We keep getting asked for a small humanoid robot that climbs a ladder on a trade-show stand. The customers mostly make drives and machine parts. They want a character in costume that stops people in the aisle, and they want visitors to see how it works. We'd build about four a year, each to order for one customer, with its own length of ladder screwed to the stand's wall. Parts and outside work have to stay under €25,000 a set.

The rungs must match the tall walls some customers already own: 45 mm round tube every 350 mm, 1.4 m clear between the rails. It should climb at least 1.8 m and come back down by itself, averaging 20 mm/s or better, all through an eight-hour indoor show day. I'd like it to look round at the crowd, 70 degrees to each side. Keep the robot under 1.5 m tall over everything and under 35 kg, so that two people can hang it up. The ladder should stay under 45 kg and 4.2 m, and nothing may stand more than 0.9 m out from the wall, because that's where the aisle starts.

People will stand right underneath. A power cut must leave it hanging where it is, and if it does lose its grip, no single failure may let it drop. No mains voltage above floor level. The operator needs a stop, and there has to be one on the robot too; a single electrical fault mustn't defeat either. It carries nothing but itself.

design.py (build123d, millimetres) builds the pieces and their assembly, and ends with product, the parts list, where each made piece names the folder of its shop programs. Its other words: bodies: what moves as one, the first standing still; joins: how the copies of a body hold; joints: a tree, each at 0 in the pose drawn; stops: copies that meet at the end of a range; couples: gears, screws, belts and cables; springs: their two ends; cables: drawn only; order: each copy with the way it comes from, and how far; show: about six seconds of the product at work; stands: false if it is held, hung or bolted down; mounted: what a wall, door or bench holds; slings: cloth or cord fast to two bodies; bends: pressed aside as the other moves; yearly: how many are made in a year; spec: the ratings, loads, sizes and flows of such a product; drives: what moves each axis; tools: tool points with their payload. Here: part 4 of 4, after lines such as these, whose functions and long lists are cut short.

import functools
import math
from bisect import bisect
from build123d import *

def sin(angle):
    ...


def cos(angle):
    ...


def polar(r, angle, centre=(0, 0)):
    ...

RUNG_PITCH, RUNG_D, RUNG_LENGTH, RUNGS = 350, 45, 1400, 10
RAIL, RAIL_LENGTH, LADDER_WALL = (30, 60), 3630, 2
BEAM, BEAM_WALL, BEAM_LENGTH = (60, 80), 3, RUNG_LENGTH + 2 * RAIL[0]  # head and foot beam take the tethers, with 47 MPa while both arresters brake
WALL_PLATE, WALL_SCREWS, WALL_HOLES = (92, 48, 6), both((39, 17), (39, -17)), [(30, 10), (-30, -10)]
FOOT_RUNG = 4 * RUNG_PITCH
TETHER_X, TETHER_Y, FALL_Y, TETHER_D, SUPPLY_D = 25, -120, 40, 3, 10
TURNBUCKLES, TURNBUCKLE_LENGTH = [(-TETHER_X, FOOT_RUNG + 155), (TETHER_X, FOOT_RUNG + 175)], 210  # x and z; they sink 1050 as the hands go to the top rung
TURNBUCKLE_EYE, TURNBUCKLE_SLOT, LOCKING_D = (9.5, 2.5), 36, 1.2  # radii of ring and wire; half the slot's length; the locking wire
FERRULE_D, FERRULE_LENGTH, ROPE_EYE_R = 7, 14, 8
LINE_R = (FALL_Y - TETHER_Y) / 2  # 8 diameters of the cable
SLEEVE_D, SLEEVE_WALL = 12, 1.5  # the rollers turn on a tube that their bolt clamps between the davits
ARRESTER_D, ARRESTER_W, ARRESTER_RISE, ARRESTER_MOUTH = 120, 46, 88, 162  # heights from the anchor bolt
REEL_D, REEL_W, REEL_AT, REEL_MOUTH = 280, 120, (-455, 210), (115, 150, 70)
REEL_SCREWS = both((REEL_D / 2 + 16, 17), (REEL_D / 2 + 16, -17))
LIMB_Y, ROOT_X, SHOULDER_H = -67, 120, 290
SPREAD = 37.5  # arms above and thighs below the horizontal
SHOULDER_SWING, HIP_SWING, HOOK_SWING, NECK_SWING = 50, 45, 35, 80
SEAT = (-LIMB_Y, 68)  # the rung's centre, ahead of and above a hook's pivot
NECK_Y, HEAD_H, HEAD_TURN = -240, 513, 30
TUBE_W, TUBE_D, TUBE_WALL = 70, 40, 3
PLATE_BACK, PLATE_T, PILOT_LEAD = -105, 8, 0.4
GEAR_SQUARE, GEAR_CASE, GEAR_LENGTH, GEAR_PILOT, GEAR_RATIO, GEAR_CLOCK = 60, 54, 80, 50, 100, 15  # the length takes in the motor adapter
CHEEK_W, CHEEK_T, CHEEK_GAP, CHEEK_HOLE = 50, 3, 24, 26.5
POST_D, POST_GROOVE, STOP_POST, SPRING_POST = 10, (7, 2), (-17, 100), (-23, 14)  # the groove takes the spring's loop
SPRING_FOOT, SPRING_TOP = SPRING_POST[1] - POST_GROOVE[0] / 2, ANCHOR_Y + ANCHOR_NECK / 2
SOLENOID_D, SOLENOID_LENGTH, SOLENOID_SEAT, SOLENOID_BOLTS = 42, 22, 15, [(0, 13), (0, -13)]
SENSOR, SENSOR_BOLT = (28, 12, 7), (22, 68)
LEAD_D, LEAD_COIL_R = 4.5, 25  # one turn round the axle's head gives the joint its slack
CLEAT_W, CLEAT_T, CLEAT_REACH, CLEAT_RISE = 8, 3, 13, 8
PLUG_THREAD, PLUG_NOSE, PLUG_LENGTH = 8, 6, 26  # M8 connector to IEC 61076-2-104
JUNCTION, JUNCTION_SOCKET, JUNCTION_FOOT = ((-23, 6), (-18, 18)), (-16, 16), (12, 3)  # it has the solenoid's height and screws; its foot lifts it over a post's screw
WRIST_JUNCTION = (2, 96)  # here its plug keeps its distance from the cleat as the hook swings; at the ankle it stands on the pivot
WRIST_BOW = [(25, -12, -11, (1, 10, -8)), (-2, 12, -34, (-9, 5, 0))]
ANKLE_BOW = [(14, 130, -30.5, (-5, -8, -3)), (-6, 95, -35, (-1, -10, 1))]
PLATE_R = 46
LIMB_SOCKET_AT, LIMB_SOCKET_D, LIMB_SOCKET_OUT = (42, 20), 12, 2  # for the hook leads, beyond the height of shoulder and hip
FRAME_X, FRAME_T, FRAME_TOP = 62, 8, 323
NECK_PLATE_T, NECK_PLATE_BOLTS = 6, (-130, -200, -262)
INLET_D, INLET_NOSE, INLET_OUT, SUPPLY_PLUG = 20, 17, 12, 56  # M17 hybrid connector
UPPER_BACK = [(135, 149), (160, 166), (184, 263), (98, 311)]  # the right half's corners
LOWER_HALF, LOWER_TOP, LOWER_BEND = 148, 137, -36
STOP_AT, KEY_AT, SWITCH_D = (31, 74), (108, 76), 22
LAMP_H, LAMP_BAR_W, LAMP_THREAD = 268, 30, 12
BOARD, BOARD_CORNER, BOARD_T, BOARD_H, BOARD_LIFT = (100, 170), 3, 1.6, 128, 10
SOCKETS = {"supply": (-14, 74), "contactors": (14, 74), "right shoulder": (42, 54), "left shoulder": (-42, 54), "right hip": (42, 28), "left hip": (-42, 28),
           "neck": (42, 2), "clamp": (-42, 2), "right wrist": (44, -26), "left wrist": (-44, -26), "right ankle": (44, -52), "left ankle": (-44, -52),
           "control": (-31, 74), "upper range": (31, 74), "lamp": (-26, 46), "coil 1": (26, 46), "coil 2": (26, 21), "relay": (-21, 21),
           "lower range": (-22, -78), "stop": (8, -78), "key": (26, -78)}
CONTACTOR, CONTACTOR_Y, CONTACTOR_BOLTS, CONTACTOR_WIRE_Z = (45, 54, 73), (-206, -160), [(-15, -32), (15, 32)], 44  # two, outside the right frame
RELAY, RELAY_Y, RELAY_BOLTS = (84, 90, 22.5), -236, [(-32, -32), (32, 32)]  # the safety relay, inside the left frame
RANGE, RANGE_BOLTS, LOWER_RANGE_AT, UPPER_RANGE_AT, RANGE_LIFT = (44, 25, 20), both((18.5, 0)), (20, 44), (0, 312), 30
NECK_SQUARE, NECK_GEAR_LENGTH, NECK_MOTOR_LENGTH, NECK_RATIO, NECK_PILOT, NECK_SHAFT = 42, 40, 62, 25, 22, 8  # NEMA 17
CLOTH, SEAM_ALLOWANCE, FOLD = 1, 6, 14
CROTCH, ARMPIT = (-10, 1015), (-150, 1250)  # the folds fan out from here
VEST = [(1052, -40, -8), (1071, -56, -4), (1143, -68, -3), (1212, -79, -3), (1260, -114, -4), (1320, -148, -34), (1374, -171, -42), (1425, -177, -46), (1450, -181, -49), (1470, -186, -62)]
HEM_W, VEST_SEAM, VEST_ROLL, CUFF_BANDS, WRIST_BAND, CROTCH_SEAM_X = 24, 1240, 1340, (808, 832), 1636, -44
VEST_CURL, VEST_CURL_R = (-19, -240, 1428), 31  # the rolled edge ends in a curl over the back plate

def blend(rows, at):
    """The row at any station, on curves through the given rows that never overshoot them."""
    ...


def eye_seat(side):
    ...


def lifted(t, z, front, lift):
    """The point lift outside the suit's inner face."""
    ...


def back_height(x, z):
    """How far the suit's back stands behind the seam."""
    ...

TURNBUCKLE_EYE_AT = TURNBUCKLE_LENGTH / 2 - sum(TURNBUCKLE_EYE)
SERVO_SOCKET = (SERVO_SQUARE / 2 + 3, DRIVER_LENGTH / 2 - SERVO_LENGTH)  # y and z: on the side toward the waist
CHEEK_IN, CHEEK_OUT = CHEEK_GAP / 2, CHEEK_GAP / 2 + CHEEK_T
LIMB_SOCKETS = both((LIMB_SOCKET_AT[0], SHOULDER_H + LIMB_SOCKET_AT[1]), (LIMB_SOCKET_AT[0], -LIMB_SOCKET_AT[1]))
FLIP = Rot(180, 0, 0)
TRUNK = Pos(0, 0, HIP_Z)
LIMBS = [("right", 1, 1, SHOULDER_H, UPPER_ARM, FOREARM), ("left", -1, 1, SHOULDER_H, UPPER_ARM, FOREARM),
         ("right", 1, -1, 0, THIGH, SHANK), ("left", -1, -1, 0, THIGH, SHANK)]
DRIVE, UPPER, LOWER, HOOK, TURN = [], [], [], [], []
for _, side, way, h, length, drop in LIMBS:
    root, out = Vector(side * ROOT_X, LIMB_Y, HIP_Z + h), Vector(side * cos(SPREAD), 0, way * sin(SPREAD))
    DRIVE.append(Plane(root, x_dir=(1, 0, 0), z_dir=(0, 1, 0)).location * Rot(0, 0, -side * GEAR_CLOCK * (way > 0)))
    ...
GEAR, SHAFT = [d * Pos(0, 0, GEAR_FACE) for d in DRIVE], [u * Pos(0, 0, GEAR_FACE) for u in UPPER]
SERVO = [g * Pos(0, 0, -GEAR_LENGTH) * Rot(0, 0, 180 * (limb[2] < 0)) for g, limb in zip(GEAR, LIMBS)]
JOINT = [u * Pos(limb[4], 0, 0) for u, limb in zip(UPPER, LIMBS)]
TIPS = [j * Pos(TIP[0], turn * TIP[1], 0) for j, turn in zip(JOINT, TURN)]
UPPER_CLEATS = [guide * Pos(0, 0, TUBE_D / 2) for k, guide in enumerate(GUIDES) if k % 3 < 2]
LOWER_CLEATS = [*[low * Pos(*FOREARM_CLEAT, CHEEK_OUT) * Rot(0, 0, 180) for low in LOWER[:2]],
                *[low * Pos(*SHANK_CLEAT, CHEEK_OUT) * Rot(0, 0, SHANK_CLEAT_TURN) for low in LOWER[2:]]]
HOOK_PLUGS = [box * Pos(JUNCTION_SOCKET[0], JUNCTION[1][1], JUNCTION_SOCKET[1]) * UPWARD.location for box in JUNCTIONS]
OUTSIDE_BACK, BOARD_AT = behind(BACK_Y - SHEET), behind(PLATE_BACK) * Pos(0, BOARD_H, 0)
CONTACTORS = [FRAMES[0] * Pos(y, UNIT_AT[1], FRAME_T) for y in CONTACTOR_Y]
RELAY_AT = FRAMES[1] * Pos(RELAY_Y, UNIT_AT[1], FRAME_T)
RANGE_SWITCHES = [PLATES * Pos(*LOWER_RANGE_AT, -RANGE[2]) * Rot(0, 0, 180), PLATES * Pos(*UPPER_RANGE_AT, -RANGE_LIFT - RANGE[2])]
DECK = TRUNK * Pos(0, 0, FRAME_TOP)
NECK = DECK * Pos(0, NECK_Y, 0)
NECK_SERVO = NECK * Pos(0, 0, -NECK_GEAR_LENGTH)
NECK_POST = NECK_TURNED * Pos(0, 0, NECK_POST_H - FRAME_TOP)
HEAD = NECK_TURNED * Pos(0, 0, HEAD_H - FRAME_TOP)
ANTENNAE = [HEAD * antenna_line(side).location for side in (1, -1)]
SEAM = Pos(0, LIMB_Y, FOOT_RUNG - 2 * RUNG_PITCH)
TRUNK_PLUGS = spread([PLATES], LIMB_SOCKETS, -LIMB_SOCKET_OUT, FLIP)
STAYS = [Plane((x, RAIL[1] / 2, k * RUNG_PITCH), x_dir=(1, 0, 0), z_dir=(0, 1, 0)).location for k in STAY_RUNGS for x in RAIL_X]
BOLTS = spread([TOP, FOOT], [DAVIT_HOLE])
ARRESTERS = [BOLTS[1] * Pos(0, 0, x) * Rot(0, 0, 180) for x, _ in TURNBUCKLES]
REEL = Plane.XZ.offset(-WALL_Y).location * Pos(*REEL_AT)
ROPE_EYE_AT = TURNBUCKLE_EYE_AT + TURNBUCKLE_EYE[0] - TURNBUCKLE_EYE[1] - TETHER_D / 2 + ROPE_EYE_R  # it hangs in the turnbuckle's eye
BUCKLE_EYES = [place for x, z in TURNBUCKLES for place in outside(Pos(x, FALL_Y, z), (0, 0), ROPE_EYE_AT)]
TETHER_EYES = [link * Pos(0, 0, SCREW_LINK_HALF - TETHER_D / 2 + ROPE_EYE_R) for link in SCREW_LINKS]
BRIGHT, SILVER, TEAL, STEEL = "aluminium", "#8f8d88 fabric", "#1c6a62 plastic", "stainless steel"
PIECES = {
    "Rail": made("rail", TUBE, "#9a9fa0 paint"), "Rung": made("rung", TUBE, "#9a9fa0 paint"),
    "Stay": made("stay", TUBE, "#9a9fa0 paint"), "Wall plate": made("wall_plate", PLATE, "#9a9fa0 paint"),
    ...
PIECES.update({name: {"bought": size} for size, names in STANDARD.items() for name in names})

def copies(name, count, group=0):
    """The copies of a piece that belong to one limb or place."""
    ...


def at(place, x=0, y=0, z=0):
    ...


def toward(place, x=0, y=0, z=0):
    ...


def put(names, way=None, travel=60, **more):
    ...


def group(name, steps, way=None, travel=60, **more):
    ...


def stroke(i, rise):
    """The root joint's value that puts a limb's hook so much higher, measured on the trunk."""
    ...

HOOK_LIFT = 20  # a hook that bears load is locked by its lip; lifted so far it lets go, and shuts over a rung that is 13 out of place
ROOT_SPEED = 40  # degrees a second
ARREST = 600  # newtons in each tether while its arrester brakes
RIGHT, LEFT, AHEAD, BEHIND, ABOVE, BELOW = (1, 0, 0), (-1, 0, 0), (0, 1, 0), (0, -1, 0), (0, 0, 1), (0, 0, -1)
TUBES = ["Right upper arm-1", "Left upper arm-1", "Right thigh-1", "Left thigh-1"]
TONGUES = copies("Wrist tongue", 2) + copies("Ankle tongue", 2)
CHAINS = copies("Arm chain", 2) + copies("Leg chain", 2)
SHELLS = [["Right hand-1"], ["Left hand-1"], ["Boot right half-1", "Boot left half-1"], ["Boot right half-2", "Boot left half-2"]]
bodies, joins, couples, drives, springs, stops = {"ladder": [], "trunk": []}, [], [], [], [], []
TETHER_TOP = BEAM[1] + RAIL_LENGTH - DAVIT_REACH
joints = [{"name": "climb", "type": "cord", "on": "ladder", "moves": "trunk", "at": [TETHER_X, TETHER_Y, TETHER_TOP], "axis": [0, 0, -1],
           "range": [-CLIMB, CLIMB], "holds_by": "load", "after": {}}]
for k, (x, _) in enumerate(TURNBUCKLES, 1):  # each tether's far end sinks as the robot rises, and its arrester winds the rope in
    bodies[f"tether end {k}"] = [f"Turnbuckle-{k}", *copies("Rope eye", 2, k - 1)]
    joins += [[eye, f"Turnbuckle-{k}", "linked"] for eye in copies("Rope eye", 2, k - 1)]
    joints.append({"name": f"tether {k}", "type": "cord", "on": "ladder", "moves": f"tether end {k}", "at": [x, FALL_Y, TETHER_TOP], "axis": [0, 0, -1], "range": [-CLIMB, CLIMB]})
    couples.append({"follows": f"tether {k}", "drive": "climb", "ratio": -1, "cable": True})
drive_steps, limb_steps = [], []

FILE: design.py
for i, (hand, side, way, h, length, drop) in enumerate(LIMBS):
    def own(name, count=1):
        return copies(name, count, i)

    n, arm = i + 1, way > 0
    root, middle, end = (f"{hand} {word}" for word in (("shoulder", "elbow", "wrist") if arm else ("hip", "knee", "ankle")))
    upper, lower, hook = (f"{hand} {word}" for word in (("upper arm", "forearm", "hand") if arm else ("thigh", "shank", "boot")))
    rotor, swing = root + " rotor", SHOULDER_SWING if arm else HIP_SWING
    cheeks = copies("Forearm cheek" if arm else "Shank cheek", 2, i % 2)
    cheek_screws, plates, posts = own("Cheek screw", 10), own("Hook plate", 2), own("Hook post", 2)
    inner, outer = own("Joint bearing inner", 2), own("Joint bearing outer", 2)
    cleats, guide_nuts = own("Cable cleat", 2), own("Guide nut", 3)
    trunk_plug, hook_plug, lower_cleat = f"Lead plug-{n}", f"Lead plug-{n + 4}", f"Cable cleat-{n + 8}"
    bodies["trunk"] += [c for name in ("Gearhead", "Gearhead adapter", "Servo motor", "Servo brake", "Servo driver", "Root sprocket", "Main bearing outer") for c in own(name)]
    bodies["trunk"] += [trunk_plug, *own("Servo screw", 4), *own("Gearhead screw", 4), *own("Sprocket screw", 4)]
    bodies[rotor] = own("Servo rotor") + own("Gearhead input") + own("Clamp screw")
    bodies[upper] = [TUBES[i], CHAINS[i], *own("Hub screw", 6), *own("Chain guide", 3), *own("Guide screw", 3), *guide_nuts, *cleats, *own("Axle screw", 3), *own("Outer spacer", 2), *inner,
                     *[c for name in ("Gearhead output", "Key", "Main bearing inner", "Drive hub", "End washer", "End screw", "Tip spacer", "Tip bolt", "Tip nut",
                                      "Axle", "Axle cap", "Inner spacer") for c in own(name)]]
    bodies[lower] = [TONGUES[i], *cheeks, *cheek_screws, *outer, *own("Block screw", 2), lower_cleat,
                     *[c for name in ("Joint sprocket", "Rubbing block", "Hook pin", "Cross pin", "Spring anchor", "Hook spring", "Solenoid rotor", "Cleat screw") for c in own(name)]]
    bodies[hook] = [*plates, *posts, *SHELLS[i], *own("Bush", 2), *own("Post screw", 4), *own("Saddle", 2), *own("Saddle screw", 4), *own("Solenoid"),
                    *own("Solenoid screw", 2), *own("Rung switch"), *own("Rung switch screw"), *own("Junction box"), *own("Junction screw", 2), hook_plug, *own("Shell screw", 2)]
    lift = [0, -side, 0]
    joints += [{"name": root, "type": "hinge", "on": "trunk", "moves": upper, "at": at(UPPER[i]), "axis": lift, "range": [-swing - way * SPREAD, swing - way * SPREAD], "after": {end: HOOK_SWING}},
               {"name": rotor, "type": "hinge", "on": "trunk", "moves": rotor, "at": at(SERVO[i]), "axis": lift},
               {"name": middle, "type": "hinge", "on": upper, "moves": lower, "at": at(LOWER[i]), "axis": lift},
               {"name": end, "type": "hinge", "on": lower, "moves": hook, "at": at(HOOK[i]), "axis": [1, 0, 0], "range": [0, HOOK_SWING], "after": {root: stroke(i, HOOK_LIFT)}}]
    joints[0]["after"][end] = HOOK_SWING
    couples += [{"follows": middle, "drive": root, "between": own("Root sprocket") + own("Joint sprocket"), "belt": CHAINS[i], "crossed": True},
                {"follows": rotor, "drive": root, "ratio": GEAR_RATIO, "between": own("Gearhead input") + own("Gearhead output"), "unit": True}]
    drives += [{"joint": root, "by": own("Servo motor") + own("Servo rotor"), "rated": 50, "peak": 100, "speed": ROOT_SPEED, "brake": True},
               {"joint": end, "by": own("Solenoid rotor") + own("Solenoid"), "rated": 0.12, "peak": 0.25, "speed": 120}]
    springs.append({"copy": f"Hook spring-{n}", "from": [lower, at(HOOK[i], SPRING_POST[0], SPRING_TOP)], "to": [hook, at(HOOK[i], SPRING_POST[0], SPRING_FOOT)]})
    stops.append({"joint": end, "at": 0, "between": [posts[0], TONGUES[i]]})
    joins += [[*own("Main bearing outer"), *own("Root sprocket"), "press"],
              [*own("Servo rotor"), *own("Gearhead input"), "clamp"], [*own("Key"), *own("Gearhead output"), "press"], [*own("Cross pin"), TONGUES[i], "press"],
              *[[ring_, *own("Joint sprocket"), "press"] for ring_ in outer], *[[b, p, "press"] for b, p in zip(own("Bush", 2), plates)]]
    drive_steps += [
        *group(root + " drive", [put(own("Gearhead") + own("Gearhead adapter") + own("Gearhead output") + own("Gearhead input")), put(own("Key"), toward(UPPER[i], 1), 20),
                                 put(own("Servo motor") + own("Servo brake") + own("Servo driver") + own("Servo rotor"), BEHIND, 40), put(own("Servo screw", 4), BEHIND, 110),
                                 put(own("Clamp screw"), toward(GEAR[i], 0, 1), 40)], BEHIND, 60),
        put(own("Gearhead screw", 4), AHEAD)]
    hook_sides = []
    for k, outward in enumerate((RIGHT, LEFT)):
        hook_sides.append(group(f"{hook} hook {k + 1}", [put(plates[k]), put(own("Bush", 2)[k], (-outward[0], 0, 0), 20), put(own("Saddle", 2)[k], outward, 20),
                                                         put(own("Saddle screw", 4)[k::2], outward, 30)], outward, 30))
    lower_steps = [
        put(TONGUES[i]), put(own("Hook pin"), RIGHT, 30), put(own("Cross pin"), AHEAD, 30), put(own("Rubbing block"), AHEAD, 20), put(own("Block screw", 2), AHEAD, 45),
        put(own("Spring anchor"), BEHIND, 20), put(cheeks[0], BEHIND, 20), put(cheek_screws[3:5], BEHIND, 20), put(own("Outer spacer", 2)[0], AHEAD, 40),
        *group(middle + " hub", [put(own("Joint sprocket")), put([inner[0], outer[0]], BEHIND, 20), put(own("Inner spacer"), AHEAD, 30), put([inner[1], outer[1]], AHEAD, 20)], AHEAD, 40),
        put(cheek_screws[:3], BEHIND, 20), put(own("Outer spacer", 2)[1], AHEAD, 20), put(cheeks[1], AHEAD, 20), put(cheek_screws[5:], AHEAD, 20),
        put(lower_cleat, AHEAD, 20), put(own("Cleat screw"), AHEAD, 20),
        *hook_sides[1], put(posts, RIGHT, 30), put(own("Post screw", 4)[1::2], LEFT, 30), put(own("Hook spring"), RIGHT, 30), *hook_sides[0], put(own("Post screw", 4)[::2], RIGHT, 30),
        put(own("Solenoid") + own("Solenoid rotor"), RIGHT, 30), put(own("Solenoid screw", 2), RIGHT, 40), put(own("Rung switch"), RIGHT, 20), put(own("Rung switch screw"), RIGHT, 30),
        put(own("Junction box"), LEFT, 30), put(own("Junction screw", 2), LEFT, 40), put(hook_plug, toward(HOOK_PLUGS[i], 0, 0, 1), 10),
        *([put(SHELLS[i], ABOVE, 190)] if arm else [put(SHELLS[i][0], RIGHT), put(SHELLS[i][1], LEFT)]),
        put(own("Shell screw", 2)[0], RIGHT), put(own("Shell screw", 2)[1], LEFT)]
    # Each limb is built on the bench with both its sprockets and its chain, and goes on and comes off as one
    limb_steps += [
        *group(upper, [put(TUBES[i]), put(own("Chain guide", 3)[0], toward(UPPER[i], -1), 110), put(own("Chain guide", 3)[1:], toward(UPPER[i], 1), 150),
                       put(own("Guide screw", 3), BEHIND), put(cleats, AHEAD, 20), put(guide_nuts, AHEAD, 20), put(own("Drive hub"), BEHIND), put(own("Hub screw", 6), AHEAD, 20),
                       *group(root + " spigot", [put(own("Root sprocket")), put(own("Main bearing outer") + own("Main bearing inner"), AHEAD, 20)], BEHIND, 50),
                       *group(lower, lower_steps, (0, 0, way), 100), put(own("Axle"), AHEAD), put(CHAINS[i], in_place="threaded"),
                       put(own("Axle cap"), BEHIND, 20), put(own("Axle screw", 3), BEHIND, 20),
                       put(own("Tip spacer"), toward(UPPER[i], 1), 30), put(own("Tip bolt"), BEHIND), put(own("Tip nut"), AHEAD, 20)], AHEAD, 130),
        put(own("Sprocket screw", 4), BEHIND, 20), put(own("End washer"), AHEAD, 20), put(own("End screw"), AHEAD), put(trunk_plug, AHEAD, 20)]

SUIT_PANELS = ["Trouser back-1", "Trouser front-1", "Jacket back-1", "Jacket front-1"]
bodies["trunk"] += [c for name, count in {
    "Hip plate": 1, "Shoulder plate": 1, "Side frame": 2, "Frame screw": 14, "Back post": 2, "Neck plate": 1, "Neck plate screw": 6, "Eye bolt": 2, "Eye nut": 2, "Inlet": 1, "Supply plug": 1, "Limb socket": 4,
    "Board spacer": 6, "Board": 1, "Board screw": 6, "Contactor": 2, "Brake resistor": 1, "Unit screw": 6, "Safety relay": 1, "Relay screw": 2,
    "Range spacer": 2, "Range switch": 2, "Range screw": 4, "Screw link": 2, "Lamp bar": 1, "Lamp": 1, "Lamp nut": 1, "Lamp bar screw": 2,
    "Upper back plate": 1, "Lower back plate": 1, "Strap": 2, "Strap screw": 4, "Back screw": 6, "Guard frame": 1, "Guard lid": 1, "Guard screw": 2, "Stop button": 1,
    "Key switch": 1, "Switch nut": 2, "Neck gearhead": 1, "Neck servo": 1, "Neck servo screw": 4, "Neck gearhead screw": 4, "Neck column": 1, "Neck bush": 1, "Collar": 1, "Back tape": 2,
    "Vest": 1, "Vest hem": 1}.items() for c in copies(name, count)] + SUIT_PANELS + copies("Rope eye", 2, 2)
bodies["left forearm"] += ["Cuff tape-1", "Front cuff tape-1"]
bodies["left shank"] += ["Cuff tape-2", "Front cuff tape-2"]
bodies["neck rotor"] = ["Neck rotor-1", "Neck input-1", "Pinion set screw-1"]
bodies["head"] = ["Neck output-1", "Neck post-1", "Neck set screw-1", "Face shell-1", "Hair shell-1", *copies("Head screw", 3),
                  *[c for name in ("Eye", "Insert", "Antenna", "Antenna tip") for c in copies(name, 2)]]
joints += [{"name": "neck", "type": "hinge", "on": "trunk", "moves": "head", "at": at(NECK), "axis": [0, 0, 1], "range": [HEAD_TURN - NECK_SWING, HEAD_TURN + NECK_SWING]},
           {"name": "neck rotor", "type": "hinge", "on": "trunk", "moves": "neck rotor", "at": at(NECK_SERVO), "axis": [0, 0, 1]}]
couples.append({"follows": "neck rotor", "drive": "neck", "ratio": NECK_RATIO, "between": ["Neck input-1", "Neck output-1"], "unit": True})
drives.append({"joint": "neck", "by": ["Neck servo-1", "Neck rotor-1"], "rated": 5, "peak": 9, "speed": 120})
joins += [*[[rung, rail, "weld"] for rung in copies("Rung", RUNGS) for rail in copies("Rail", 2)],  # TIG fillets, in a pitch jig
          *[[f"Stay-{k + 1}", other, "weld"] for k in range(len(STAYS)) for other in (f"Rail-{k % 2 + 1}", f"Wall plate-{k + 1}")],
          *[[beam, rail, "weld"] for beam in copies("Beam", 2) for rail in copies("Rail", 2)], ["Range target-1", f"Rung-{RUNGS}", "weld"],
          *[[f"Screw link-{k}", eye, "linked"] for k in (1, 2) for eye in (f"Eye bolt-{k}", f"Rope eye-{k + 4}")],
          *[[f"{name}-{k + 1}", f"Beam-{k // 2 + 1}", how] for name, how in (("Davit", "weld"), ("Beam cap", "press")) for k in range(4)],
          ["Neck bush-1", "Neck column-1", "press"], ["Hair shell-1", "Face shell-1", "glue"], *[[eye, "Face shell-1", "glue"] for eye in copies("Eye", 2)],
          *[[insert, "Hair shell-1", "press"] for insert in copies("Insert", 2)],  # knurled, and melted in
          *[[f"Antenna tip-{k}", f"Antenna-{k}", "glue"] for k in (1, 2)],
          # Self-adhesive hook-and-loop tape holds the collar and the suit, and closes the suit's inner seams, so that both peel off
          ["Collar-1", "Neck plate-1", "glue"], ["Back tape-1", "Lower back plate-1", "glue"], ["Back tape-2", "Upper back plate-1", "glue"],
          ["Back tape-1", "Trouser back-1", "glue"], ["Back tape-2", "Jacket back-1", "glue"],
          *[[tape, cheek_, "glue"] for tape, cheek_ in zip(("Cuff tape-1", "Front cuff tape-1", "Cuff tape-2", "Front cuff tape-2"), copies("Forearm cheek", 2, 1) + copies("Shank cheek", 2, 1))],
          *[[f"{a}-1", b, "sew"] for a, b in (("Trouser back", "Trouser front-1"), ("Jacket back", "Jacket front-1"),
                                               ("Trouser back", "Jacket back-1"), ("Trouser front", "Jacket front-1"), ("Vest", "Trouser back-1"), ("Vest", "Jacket back-1"), ("Vest hem", "Trouser back-1"),
                                               ("Jacket back", "Cuff tape-1"), ("Jacket front", "Front cuff tape-1"), ("Trouser back", "Cuff tape-2"), ("Trouser front", "Front cuff tape-2"))]]

robot_steps = [
    put("Side frame-1"), *group("hip plate", [put("Hip plate-1"), put(copies("Limb socket", 2, 1), BEHIND, 20)], AHEAD),
    *group("shoulder plate", [put("Shoulder plate-1"), put(copies("Limb socket", 2), BEHIND, 20)], AHEAD), put(copies("Frame screw", 12)[::2], AHEAD, 30),
    put("Side frame-2", BEHIND), put(copies("Frame screw", 12)[1::2], AHEAD, 30),
    put(copies("Contactor", 2), RIGHT), put(copies("Unit screw", 4), RIGHT, 100), put("Brake resistor-1", LEFT), put(copies("Unit screw", 2, 2), LEFT),
    put(copies("Board spacer", 6), BEHIND, 200), put("Board-1", BEHIND, 200), put(copies("Board screw", 6), BEHIND, 200),
    put("Safety relay-1", BEHIND, 110), put(copies("Relay screw", 2), LEFT),
    put(copies("Range spacer", 2), AHEAD, 20), put(copies("Range switch", 2), AHEAD, 20), put(copies("Range screw", 4), AHEAD, 40),
    *drive_steps, put(copies("Back post", 2), BEHIND), put(copies("Frame screw", 2, 6), AHEAD, 30),
    *group("neck drive", [put("Neck plate-1"), *group("neck servo", [put(["Neck gearhead-1", "Neck output-1", "Neck input-1"]), put(["Neck servo-1", "Neck rotor-1"], BELOW, 30),
                                                                     put(copies("Neck servo screw", 4), BELOW, 80), put("Pinion set screw-1", toward(NECK, 0, -1), 30)], BELOW, 40),
                          put("Neck column-1", ABOVE, 30), put("Neck bush-1", ABOVE, 20), put(copies("Neck gearhead screw", 4), ABOVE, 70), put("Inlet-1", BELOW, 30), put(copies("Eye bolt", 2), ABOVE, 30), put(copies("Eye nut", 2), BELOW, 30),
                          put("Neck post-1", ABOVE, 80), put("Neck set screw-1", toward(NECK_POST, 0, -1), 30)], ABOVE, 130),
    put(copies("Neck plate screw", 6), ABOVE, 30), put("Supply plug-1", ABOVE, 30),
    *group("lamp", [put("Lamp bar-1"), put("Lamp-1", BEHIND, 20), put("Lamp nut-1", AHEAD, 20)], BEHIND, 40), put(copies("Lamp bar screw", 2), BEHIND, 40),
    *limb_steps,
    *group("lower back", [put("Lower back plate-1"), put(["Stop button-1", "Key switch-1"], BEHIND), put(copies("Switch nut", 2), AHEAD),
                          put(copies("Strap", 2), AHEAD, 20), put(copies("Strap screw", 2), BEHIND, 20)], path=[[0, 0, -25], [0, -200, 0]]),
    put(copies("Back screw", 2, 2), BEHIND, 30), put("Guard frame-1", BEHIND, 30), put("Guard lid-1", BEHIND, 30), put(copies("Guard screw", 2), BEHIND, 40),

    put("Upper back plate-1", BEHIND, 40), put(copies("Back screw", 4) + copies("Strap screw", 2, 1), BEHIND, 30),
    put("Collar-1", ABOVE, 100),
    *group("face", [put("Face shell-1"), *[put(f"Eye-{k + 1}", toward(HEAD * eye_seat(side).location, 0, 0, 1), 20) for k, side in enumerate((1, -1))]], ABOVE, 30),
    put(copies("Head screw", 3), ABOVE, 170),
    *group("hair", [put("Hair shell-1"), *[put(f"{name}-{k + 1}", toward(place, 0, 0, 1), 40) for name in ("Insert", "Antenna", "Antenna tip") for k, place in enumerate(ANTENNAE)]], ABOVE, 170),
    put(copies("Back tape", 2) + copies("Cuff tape", 2), BEHIND, 20), put(copies("Front cuff tape", 2), AHEAD, 20),
    *[put(name, in_place="tied") for name in (*SUIT_PANELS, "Vest-1", "Vest hem-1")]]  # the sewn suit is wrapped on as one
order = [put("Rail-1"), put(copies("Rung", RUNGS), RIGHT), put("Rail-2", RIGHT), put("Beam-1", ABOVE), put("Beam-2", BELOW), put(copies("Davit", 2), BELOW), put(copies("Davit", 2, 1), ABOVE),
         put(copies("Stay", len(STAYS)), AHEAD), put(copies("Wall plate", len(STAYS)), AHEAD), put("Range target-1", BEHIND),
         put(copies("Beam cap", 4)[::2], RIGHT, 20), put(copies("Beam cap", 4)[1::2], LEFT, 20), put(copies("Wall screw", len(STAYS) * len(WALL_SCREWS)), BEHIND, 30),
         *group("rollers", [put("Roller sleeve-1"), put("Cable roller-1", RIGHT), put("Tether roller-1", LEFT), put("Tether roller-2", RIGHT)], BEHIND, 150),
         put("Fall arrester-1", AHEAD, 100), put("Arrester spacer-1", AHEAD), put("Fall arrester-2", AHEAD, 100), put(copies("Roller bolt", 2), RIGHT, 120), put(copies("Roller nut", 2), LEFT, 30),
         put("Cable reel-1", BEHIND), put(copies("Reel screw", len(REEL_SCREWS)), BEHIND, 30), put(copies("Turnbuckle", 2), AHEAD), put(copies("Rope eye", 4), in_place="threaded"),
         {"group": "robot", "steps": robot_steps}, {"put": ["@robot"], "path": [[0, 0, 25], [0, -250, 0]]},
         put(copies("Screw link", 2), in_place="opened"), put(copies("Rope eye", 2, 2), in_place="threaded")]


def cable(d, finish, *points):
    """A smooth run through points (body, place) or (body, place, heading)."""
    places, through = [Vector(p[1]) for p in points], []
    legs = [(b - a).normalized() for a, b in zip(places, places[1:])]
    for (body, place, *heading), before, after in zip(points, [legs[0], *legs], [*legs, legs[-1]]):
        through.append([body, [round(v, 2) for v in place], [round(v, 3) for v in (Vector(heading[0]) if heading else before + after).normalized()]])
    return {"d": d, "finish": finish, "through": through}


def on(body, place, *points):
    """Points (x, y, z) or (x, y, z, heading) in a place's own frame."""
    return [(body, at(place, *p[:3]), *[toward(place, *heading) for heading in p[3:]]) for p in points]


def in_trunk(*points, side=1):
    return on("trunk", TRUNK, *[(side * x, y, h, *[(side * u, v, w) for u, v, w in heading]) for x, y, h, *heading in points])


def plug(name, aside=0):
    """The straight start of a cable on one of the board's sockets."""
    x, y = SOCKETS[name]
    return on("trunk", BOARD_AT, *[(x + aside, y, BOARD_LIFT + BOARD_T + z, ABOVE) for z in (0, 14)])


def backward(points):
    return [(body, place, *[[-v for v in heading] for heading in rest]) for body, place, *rest in reversed(points)]


def over_roller(x):
    """Up in front of the ladder, over a roller and down behind it."""
    return on("ladder", Pos(x, FALL_Y - LINE_R, TETHER_TOP), *[(0, *polar(LINE_R, a), (0, *polar(1, a - 90))) for a in range(180, -1, -45)])


def on_vest(d, places):
    """The points of a run of piping through places (x, z) on the vest."""
    return on("trunk", SEAM, *[(x, -back_height(x, z) - 2 * CLOTH - d / 2, z) for x, z in places])


def contactor_wire(k, x, way):
    """The straight end of a wire in a contactor's upper (1) or lower (-1) terminal."""
    return on("trunk", CONTACTORS[k], (x, way * CONTACTOR[1] / 2, CONTACTOR_WIRE_Z, (0, -way, 0)))


def locking_wire(body, place):
    """Wound on one eye of a turnbuckle, through the slot of its body and wound on the other eye, so that the body can't turn."""
    ring_r, wire_r = TURNBUCKLE_EYE
    turns = [(*polar(wire_r + 1.8, -a, (ring_r, 0)), TURNBUCKLE_EYE_AT + 3 - a / 180, (sin(-a), -cos(a), -0.1)) for a in range(0, 1081, 60)]
    half = [*turns, (10, -10, TURNBUCKLE_EYE_AT - 12), (4, -9, 55), (1.5, -8.5, TURNBUCKLE_SLOT - 10)]
    return cable(LOCKING_D, BLACK, *on(body, place, *half, (1.5, 0, 0)), *backward(on(body, place * FLIP, *half)))


# Supply rails
#   +24 V, 20 A: from the cabinet on the floor, which holds the mains supply, a 20 A fuse, the operator's stop, a reset and a free-run button and a pendant, by the cable
#     reel and the black cable (2 x 4 and 4 x 0.34 mm2; its 9 m lose 1.1 V at 13.6 A) to the inlet, and on to J1 and J16. Behind the 2 A fuse F6 it feeds the safety relay,
#     the contactors' coils, the range switches, the lamp and both converters.
#   +24 V drives, 18 A: J1 -> J2 -> contactor 1 -> contactor 2 -> J2, in 4 mm2. When either drops, the four brakes and the four hooks close by their springs.
#   +12 V, 20 mA: regulator U8, for the solenoid drivers U4 to U7. +5 V, 0.5 A: converter U1, for the controller U2 and the RS-485 driver U3.
# Stops, each on two channels
#   The operator's stop works a safety relay and two contactors in the cabinet, which cut every core ahead of the reel: no stop runs through the reeled cable,
#     whose signal cores are RESET, FREE and the bus pair.
#   The robot's stop button has a cable for each of its two break contacts: J13 -> J18 -> the safety relay's two inputs, which find a short between them or to +24 V.
#     The key switch (J19) feeds the relay. Its two outputs feed the two coils by J17 and J20, and U2 reads both.
#   RESET reaches the relay only through the mirror contacts of both contactors and counts on release, so that a welded contact or a shorted core prevents a start.
#     A reset moves nothing: start, up, down, jog and open hook come from the pendant by the bus on J16.
# End limits and height
#   The upper range switch (J21) and the lower one (J22) hold Q7 and Q8 on, which lie in the relay's return with U2's own Q6: at a limit, or with a lead broken,
#     the drives are cut without U2. Q9 bridges the two while the free-run button is held, and U2 then only jogs away from the limit.
#   U2 reads both distances, so it knows the rung after any re-hanging or jogging. It starts no step beyond the top or the lowest rung.
# Loads
#   Shoulder and hip servos, 3.4 A: J3 to J6, 5 A fuses, 2 x 1 mm2 and a twisted pair. Each has its own driver and brake output; its absolute encoder needs no homing.
#   Neck servo, 1.5 A: J7, 3 A fuse, the same cable. Regeneration clamp, 1.9 A: J8, 5 A fuse.
#   Hook solenoids, one at a time: J9 to J12, 3 A fuses, switches Q1 to Q4 with their diodes and shunts. The drivers U4 to U7 give 2.5 A for 0.33 s and then hold 1.2 A,
#     which is 14 W of the 15 W that a solenoid bears for good. U2 ends a hold after 60 s, and each solenoid has its thermal cut-out.
#     Rung switch and end-of-stroke switch share the 5 x 0.34 mm2 lead and go to inputs of U2: a limb rises only while its hook is open, and pulls only on a rung.
#   Lamp: Q5 on J14. There is no fan: the trunk is open at both sides.
BLACK, GREY, RED, WIRE_ROPE, ELASTIC = "black rubber", "dark grey plastic", "red plastic", "stainless steel", "#9a9a9a plastic"
FERRULE_END = ROPE_EYE_R + FERRULE_LENGTH
cables = []
for k, ((x, z), arrester, eye) in enumerate(zip(TURNBUCKLES, ARRESTERS, TETHER_EYES[::-1]), 1):
    top, foot = ((f"tether end {k}", (x, FALL_Y, z + way * (ROPE_EYE_AT + FERRULE_END)), BELOW) for way in (1, -1))
    cables += [cable(TETHER_D, WIRE_ROPE, *on("trunk", eye, (0, 0, FERRULE_END, ABOVE)), *over_roller(x), top),
               cable(TETHER_D, WIRE_ROPE, foot, *on("ladder", arrester, (0, ARRESTER_MOUTH - 20, 0, BEHIND))),
               *[locking_wire(f"tether end {k}", Pos(x, FALL_Y, z) * Rot(0, 0, turn)) for turn in (0, 180)]]
cables += [
    *[cable(2, BLACK, *[(f"tether end {k}", (x + side * sum(TURNBUCKLE_EYE), FALL_Y, z + way * TURNBUCKLE_EYE_AT)) for k, side, (x, z) in zip((1, 2), (1, -1), TURNBUCKLES)])
      for way in (1, -1)],  # ties that keep the turnbuckles from spinning
    cable(TETHER_D, WIRE_ROPE, *on("tether end 2", BUCKLE_EYES[2], (2, 0, FERRULE_END, (1, 0, 5)), (18, 0, FERRULE_END + 42))),  # the rope's tail beyond its ferrule
    cable(2, WIRE_ROPE, *on("ladder", Pos(-80, BEAM[0] / 2 - 2, BEAM[1]), (0, 0, RAIL_LENGTH), (0, 0, 0))),  # stay wire between the beams
    cable(SUPPLY_D, BLACK, *on("ladder", REEL * Pos(*REEL_MOUTH), (0, -30, 0, AHEAD), (0, 0, 0, AHEAD), (6, 80, 4)), ("ladder", (-7, FALL_Y + 5, TETHER_TOP - 100)), *backward(over_roller(0)),
          *on("trunk", DECK, (0, TETHER_Y, NECK_PLATE_T + SUPPLY_PLUG, BELOW))),
    cable(SUPPLY_D, BLACK, *on("ladder", REEL, (0, -REEL_D / 2, 40, BEHIND), (-60, 5 - REEL_AT[1], 40, LEFT), (-250, 5 - REEL_AT[1], 40, LEFT))),  # to the cabinet
    cable(7, BLACK, *in_trunk((1, TETHER_Y, FRAME_TOP - INLET_D, BELOW), (1, -123, 290), (-8, -165, 232)), *backward(plug("supply"))),
    cable(4, GREY, *in_trunk((-5, TETHER_Y, FRAME_TOP - INLET_D, BELOW), (-20, -142, 266), (-27, -152, 226)), *backward(plug("control"))),
    cable(4, BLACK, *plug("contactors", -3.6), *in_trunk((22, -182, 196), (FRAME_X, -214, 184), (98, -221, 170)), *contactor_wire(0, -15, 1)),
    cable(4, BLACK, *backward(contactor_wire(0, -15, -1)), *in_trunk((110, -198, 52, AHEAD)), *contactor_wire(1, -15, -1)),
    cable(4, BLACK, *plug("contactors", 3.6), *in_trunk((28, -168, 196), (FRAME_X, -178, 188), (98, -175, 168)), *contactor_wire(1, -15, 1)),
    cable(4, BLACK, *plug("coil 1"), *in_trunk((28, -174, 176), (FRAME_X, -200, 174), (96, -192, 162)), *contactor_wire(0, 15, 1)),
    cable(4, BLACK, *plug("coil 2"), *in_trunk((24, -159, 154), (41, -171, 170), (63, -151, 185), (107, -145, 177), (143, -148, 131), (152, -157, 82), (133, -153, 53)),
          *contactor_wire(1, 15, -1)),
    cable(6, GREY, *plug("relay"), *in_trunk((-11, -161, 138), (-9, -187, 115)), *on("trunk", RELAY_AT, (RELAY[0] / 2 - 6, 0, RELAY[2], BELOW))),
    *[cable(4, GREY, *on("trunk", switch, (RANGE[0] / 2, 0, RANGE[2] / 2, RIGHT)), *in_trunk(*window), *backward(plug(name))) for switch, name, window in (
        (RANGE_SWITCHES[0], "lower range", [(-23, -87, 23, BELOW), (-18, -109, 1, BEHIND), (-20, -140, 10), (-22, -152, 29, ABOVE)]),
        (RANGE_SWITCHES[1], "upper range", [(43, -57, 291, BELOW), (26, -76, 267), (18, -112, 266), (24, -146, 246), (29, -151, 220)]))],
    cable(6, GREY, *plug("neck"), *in_trunk((30, -195, 138), (4, -236, 180), (0, NECK_Y, FRAME_TOP - NECK_GEAR_LENGTH - NECK_MOTOR_LENGTH - 4, ABOVE))),
    cable(5, BLACK, *plug("clamp"), *in_trunk((39, -183, 165), (59, -193, 173, RIGHT), (85, -195, 147, BELOW), (84, -195, 127, BELOW), side=-1)),
    *[cable(3, RED, *plug("stop", aside), *in_trunk((20 + aside, -205, 64), (STOP_AT[0] + aside, -252, STOP_AT[1], BEHIND))) for aside in (-2.5, 2.5)],
    cable(4, RED, *plug("key"), *in_trunk((34, -180, 38), (FRAME_X, -216, 26, RIGHT), (92, -226, 44), (104, -233, 64), (KEY_AT[0], -252, KEY_AT[1], BEHIND))),
    cable(3, GREY, *plug("lamp"), *in_trunk((-24, -200, 180), (-8, -268, 208), (0, -277, LAMP_H - 22, ABOVE)))]
for i, (hand, side, way, h, length, drop) in enumerate(LIMBS):
    arm, t = way > 0, TURN[i]
    root, end, upper, lower, hook = (f"{hand} {word}" for word in (("shoulder", "wrist", "upper arm", "forearm", "hand") if arm else ("hip", "ankle", "thigh", "shank", "boot")))
    to_servo = ([(44, -166, 194), (FRAME_X, -190, 208), (93, -222, 219), (115, -250, 223)] if arm else
                [(46, -149, 161), (FRAME_X, -161, 171), (108, -156, 176), (146, -140, 140), (152, -138, 90), (148, -171, 53), (125, -219, 58), (121, -239, 62, BEHIND)])
    socket_x, socket_h = LIMB_SOCKETS[2 * (i // 2)]
    to_socket = [(34, -154, 124), (33, -156, 170), (36, -156, 250), (40, -148, socket_h - 14)] if arm else [(44, -153, 51), (43, -147, socket_h + 14)]
    level, under = TUBE_D / 2 + CLEAT_RISE, CHEEK_OUT + CLEAT_RISE
    through_cleat = lambda body, cleat, ahead: on(body, cleat, *[(ahead * x, CLEAT_REACH, CLEAT_RISE, (ahead, 0, 0)) for x in (-CLEAT_W / 2, CLEAT_W / 2)])
    coil = lambda start, *turns: [(*polar(LEAD_COIL_R, t * (a + start)), z, (*polar(1, t * (a + start + 90)), 0)) for a, z in turns]
    box_back = WRIST_JUNCTION[0] + JUNCTION[0][0]
    to_solenoid = ([(box_back, 84, -22, LEFT), (-35, 72, -14), (-40, 52, 0), (-35, 27, 16), (-19.7, 7.2, 22)] if arm else
                   [(-6, -8, -22, LEFT), (-27, -8, -15), (-35, -6, 0), (-33, -3, 15), (-SOLENOID_D / 2, 0, 22, RIGHT)])
    to_switch = ([(box_back, 100, -22, LEFT), (-35, 93, -12), (-36, 85, 4), (-26, 78, 15), (-5, 70, 15), (14, SENSOR_BOLT[1], 14.6, RIGHT)] if arm else
                 [(-6, 10, -22, LEFT), (-30, 24, -17), (-38, 36, 0), (-27, 45, 14), (4, 47, 15), (18, SENSOR_BOLT[1] - SENSOR[1] / 2, 14.6, AHEAD)])
    cables += [
        cable(6, BLACK, *plug(root), *in_trunk(*to_servo, side=side), *on("trunk", SERVO[i], (0, *SERVO_SOCKET, BEHIND))),
        cable(4, GREY, *plug(end), *in_trunk(*to_socket, (socket_x, PLATE_BACK - LIMB_SOCKET_D, socket_h, AHEAD), side=side)),
        # The hook lead crosses the root's axis, winds once round the axle's head, and hangs in a bow at the hook
        cable(LEAD_D, BLACK, *on("trunk", TRUNK_PLUGS[i], (0, 0, PLUG_LENGTH, ABOVE)), *in_trunk((socket_x + 28, LIMB_Y + level + 2, socket_h + way * 2), side=side),
              *on(upper, UPPER[i], (0, t * 6, level + 5)), *[p for cleat in UPPER_CLEATS[2 * i:2 * i + 2] for p in through_cleat(upper, cleat, -t)],
              *on(upper, JOINT[i], *coil(-90, (0, level), (60, level), (120, level - 1), (180, level - 2))),
              *on(lower, LOWER[i], *coil(-90, (-150, level - 3), (-90, level - 4), (-30, under), (10, under)), *[(100, 13, under)] * (not arm)),
              *through_cleat(lower, LOWER_CLEATS[i], -way), *on(lower, HOOK[i], *(WRIST_BOW if arm else ANKLE_BOW)), *on(hook, HOOK_PLUGS[i], (0, 0, PLUG_LENGTH, BELOW))),
        *[cable(2.5, BLACK, *on(hook, HOOK[i], *points)) for points in (to_solenoid, to_switch)]]
# Elastic cords that keep the suit out of the joints
cables += [cable(2.5, ELASTIC, *in_trunk((LOWER_HALF + 5.5, -278, LOWER_TOP - 6)), *on("right thigh", TIPS[2], (0, 0, -TUBE_D / 2 - 6))),
           cable(2.5, ELASTIC, *in_trunk((ROOT_X + 10, PLATE_BACK + 4, -PLATE_R - 1)), *on("right shank", LOWER[2], (105, CHEEK_W / 2 + 1, -CHEEK_OUT - 1))),
           cable(2.5, ELASTIC, *in_trunk((UPPER_BACK[2][0] + 6, -276, UPPER_BACK[2][1] - 6)), *on("right upper arm", TIPS[0], (0, 0, -TUBE_D / 2 - 6))),
           *[cable(2, ELASTIC, *in_trunk((ROOT_X + 12 - k, PLATE_BACK + 4, SHOULDER_H + PLATE_R + 1 + k)), *on("right forearm", LOWER[0], (80 + k, -CHEEK_W / 2 - 1, -CHEEK_OUT - 1))) for k in (0, 4)],
           *[cable(2, ELASTIC, *in_trunk((UPPER_BACK[2][0] - 12, -270, UPPER_BACK[2][1] + 14 + k)), *on("right forearm", LOWER[0], (66 + k, 9, -CHEEK_OUT - 1))) for k in (0, 4)]]
_, vest_outer, vest_inner = blend(VEST, VEST_SEAM)
cables += [cable(3, TEAL, *on_vest(3, [(vest_outer + (vest_inner - vest_outer) * k / 6, VEST_SEAM) for k in range(7)])),
           cable(3, TEAL, *on_vest(3, [(blend(VEST, z)[1] + 1.5, z) for z in range(VEST[1][0], VEST[-2][0], 21)])),
           cable(9, TEAL, *on_vest(9, [(blend(VEST, z)[2] - 4, z) for z in range(VEST_ROLL, VEST_CURL[2] - 20, 20)]),
                 *on("trunk", SEAM * Pos(*VEST_CURL) * Plane.XZ.location, *[(*polar(VEST_CURL_R, a), 0, (*polar(1, a - 90), 0)) for a in range(180, 40, -27)])),
           cable(2, SILVER, *on("trunk", SEAM, *[(CROTCH_SEAM_X, -back_height(CROTCH_SEAM_X, z), z - 2 * CLOTH) for z in range(CROTCH[1] - 4, CROTCH[1] + 20, 2)])),
           *[cable(2, SILVER, *on(body, SEAM, *[tuple(lifted(k / 8, z, False, 2 * CLOTH + 2)) for k in range(-7, 8)]))
             for body, z in (*[("left shank", z) for z in CUFF_BANDS], ("left forearm", WRIST_BAND))]]


def next_rung(i, start):
    """One limb lifts, swings its hook back, rises a pitch and hooks on again, while the other three hold."""
    root, end = ROOTS[i], ROOTS[i].replace("shoulder", "wrist").replace("hip", "ankle")
    free, over = stroke(i, start + HOOK_LIFT), stroke(i, start + RUNG_PITCH + HOOK_LIFT)
    return [{"move": {root: free}, "seconds": 0.15}, {"move": {end: HOOK_SWING}, "seconds": 0.3},
            {"move": {root: over, "neck": HEAD_TURN - LIMBS[i][1] * 60}, "seconds": round((over - free) / ROOT_SPEED, 2), "steady": True},
            {"move": {end: 0}, "seconds": 0.3}, {"move": {root: stroke(i, start + RUNG_PITCH + SEATED)}, "seconds": 0.15}]


ROOTS, SEATED, PULLS = ["right shoulder", "left shoulder", "right hip", "left hip"], 1, 10
show = [{"light": True, "move": {root: stroke(i, SEATED) for i, root in enumerate(ROOTS)}, "seconds": 0.2}, *next_rung(2, 0), *next_rung(3, 0),
        *[{"move": {"climb": -rise, **{root: stroke(i, RUNG_PITCH * (i > 1) - rise + SEATED) for i, root in enumerate(ROOTS)}}, "seconds": 0.28, "steady": True}
          for rise in (RUNG_PITCH * (k + 1) / PULLS for k in range(PULLS))],
        *next_rung(0, -RUNG_PITCH), *next_rung(1, -RUNG_PITCH)]

product = {
    "name": "Ladder-climbing humanoid", "yearly": 4, "pieces": PIECES, "bodies": bodies, "joins": joins, "joints": joints, "stops": stops, "couples": couples,
    "drives": drives, "springs": springs, "cables": cables, "order": order, "show": show,
    "slings": [[name, "trunk", "left shank" if name.startswith("Trouser") else "left forearm"] for name in SUIT_PANELS],
    "bends": [[name, copy] for name in SUIT_PANELS for link in ("left thigh", "left upper arm", "left boot" if name.startswith("Trouser") else "left hand") for copy in bodies[link]],
    # The robot carries no payload: the 15 kg on each limb are half of its own mass, which a limb may have to lift
    "tools": [{"on": name, "at": at(hook, CHEEK_IN, SEAT[1]), "payload_kg": 15} for name, hook in zip(TONGUES, HOOK)],
    "stands": False, "mounted": [*copies("Wall plate", len(STAYS)), *copies("Wall screw", len(STAYS) * len(WALL_SCREWS)), "Cable reel-1", *copies("Reel screw", len(REEL_SCREWS))],
    # Loads: half the robot on one hook, whose two saddles pull at 45 degrees, and the drag of that hook along the rung; an arrester's braking force on each tether's eye,
    # and from there on the davits of the head and foot beams; its weight on one rung.
    "spec": {"grams": 30000 + 37000, "volts": 24, "watts": 400,
             "loads": [*[{"on": saddle, "newtons": 105, "way": [0, cos(45), sin(45)]} for saddle in ("Saddle-1", "Saddle-5")],
                       {"joint": "right hip", "newton_metres": 75}, {"joint": "right knee", "newton_metres": 25},
                       {"on": "Eye bolt-1", "newtons": ARREST, "way": list(ABOVE)},
                       *[{"on": "Roller sleeve-1", "newtons": 2 * ARREST, "way": list(BELOW), "at": at(BOLTS[0], 0, SLEEVE_D / 2, x)} for x, _ in TURNBUCKLES],
                       {"on": "Arrester spacer-1", "newtons": 2 * ARREST, "way": list(ABOVE)},
                       {"on": f"Rung-{FOOT_RUNG // RUNG_PITCH}", "newtons": 295, "way": list(BELOW), "at": [0, 0, FOOT_RUNG + RUNG_D / 2]}]},
}
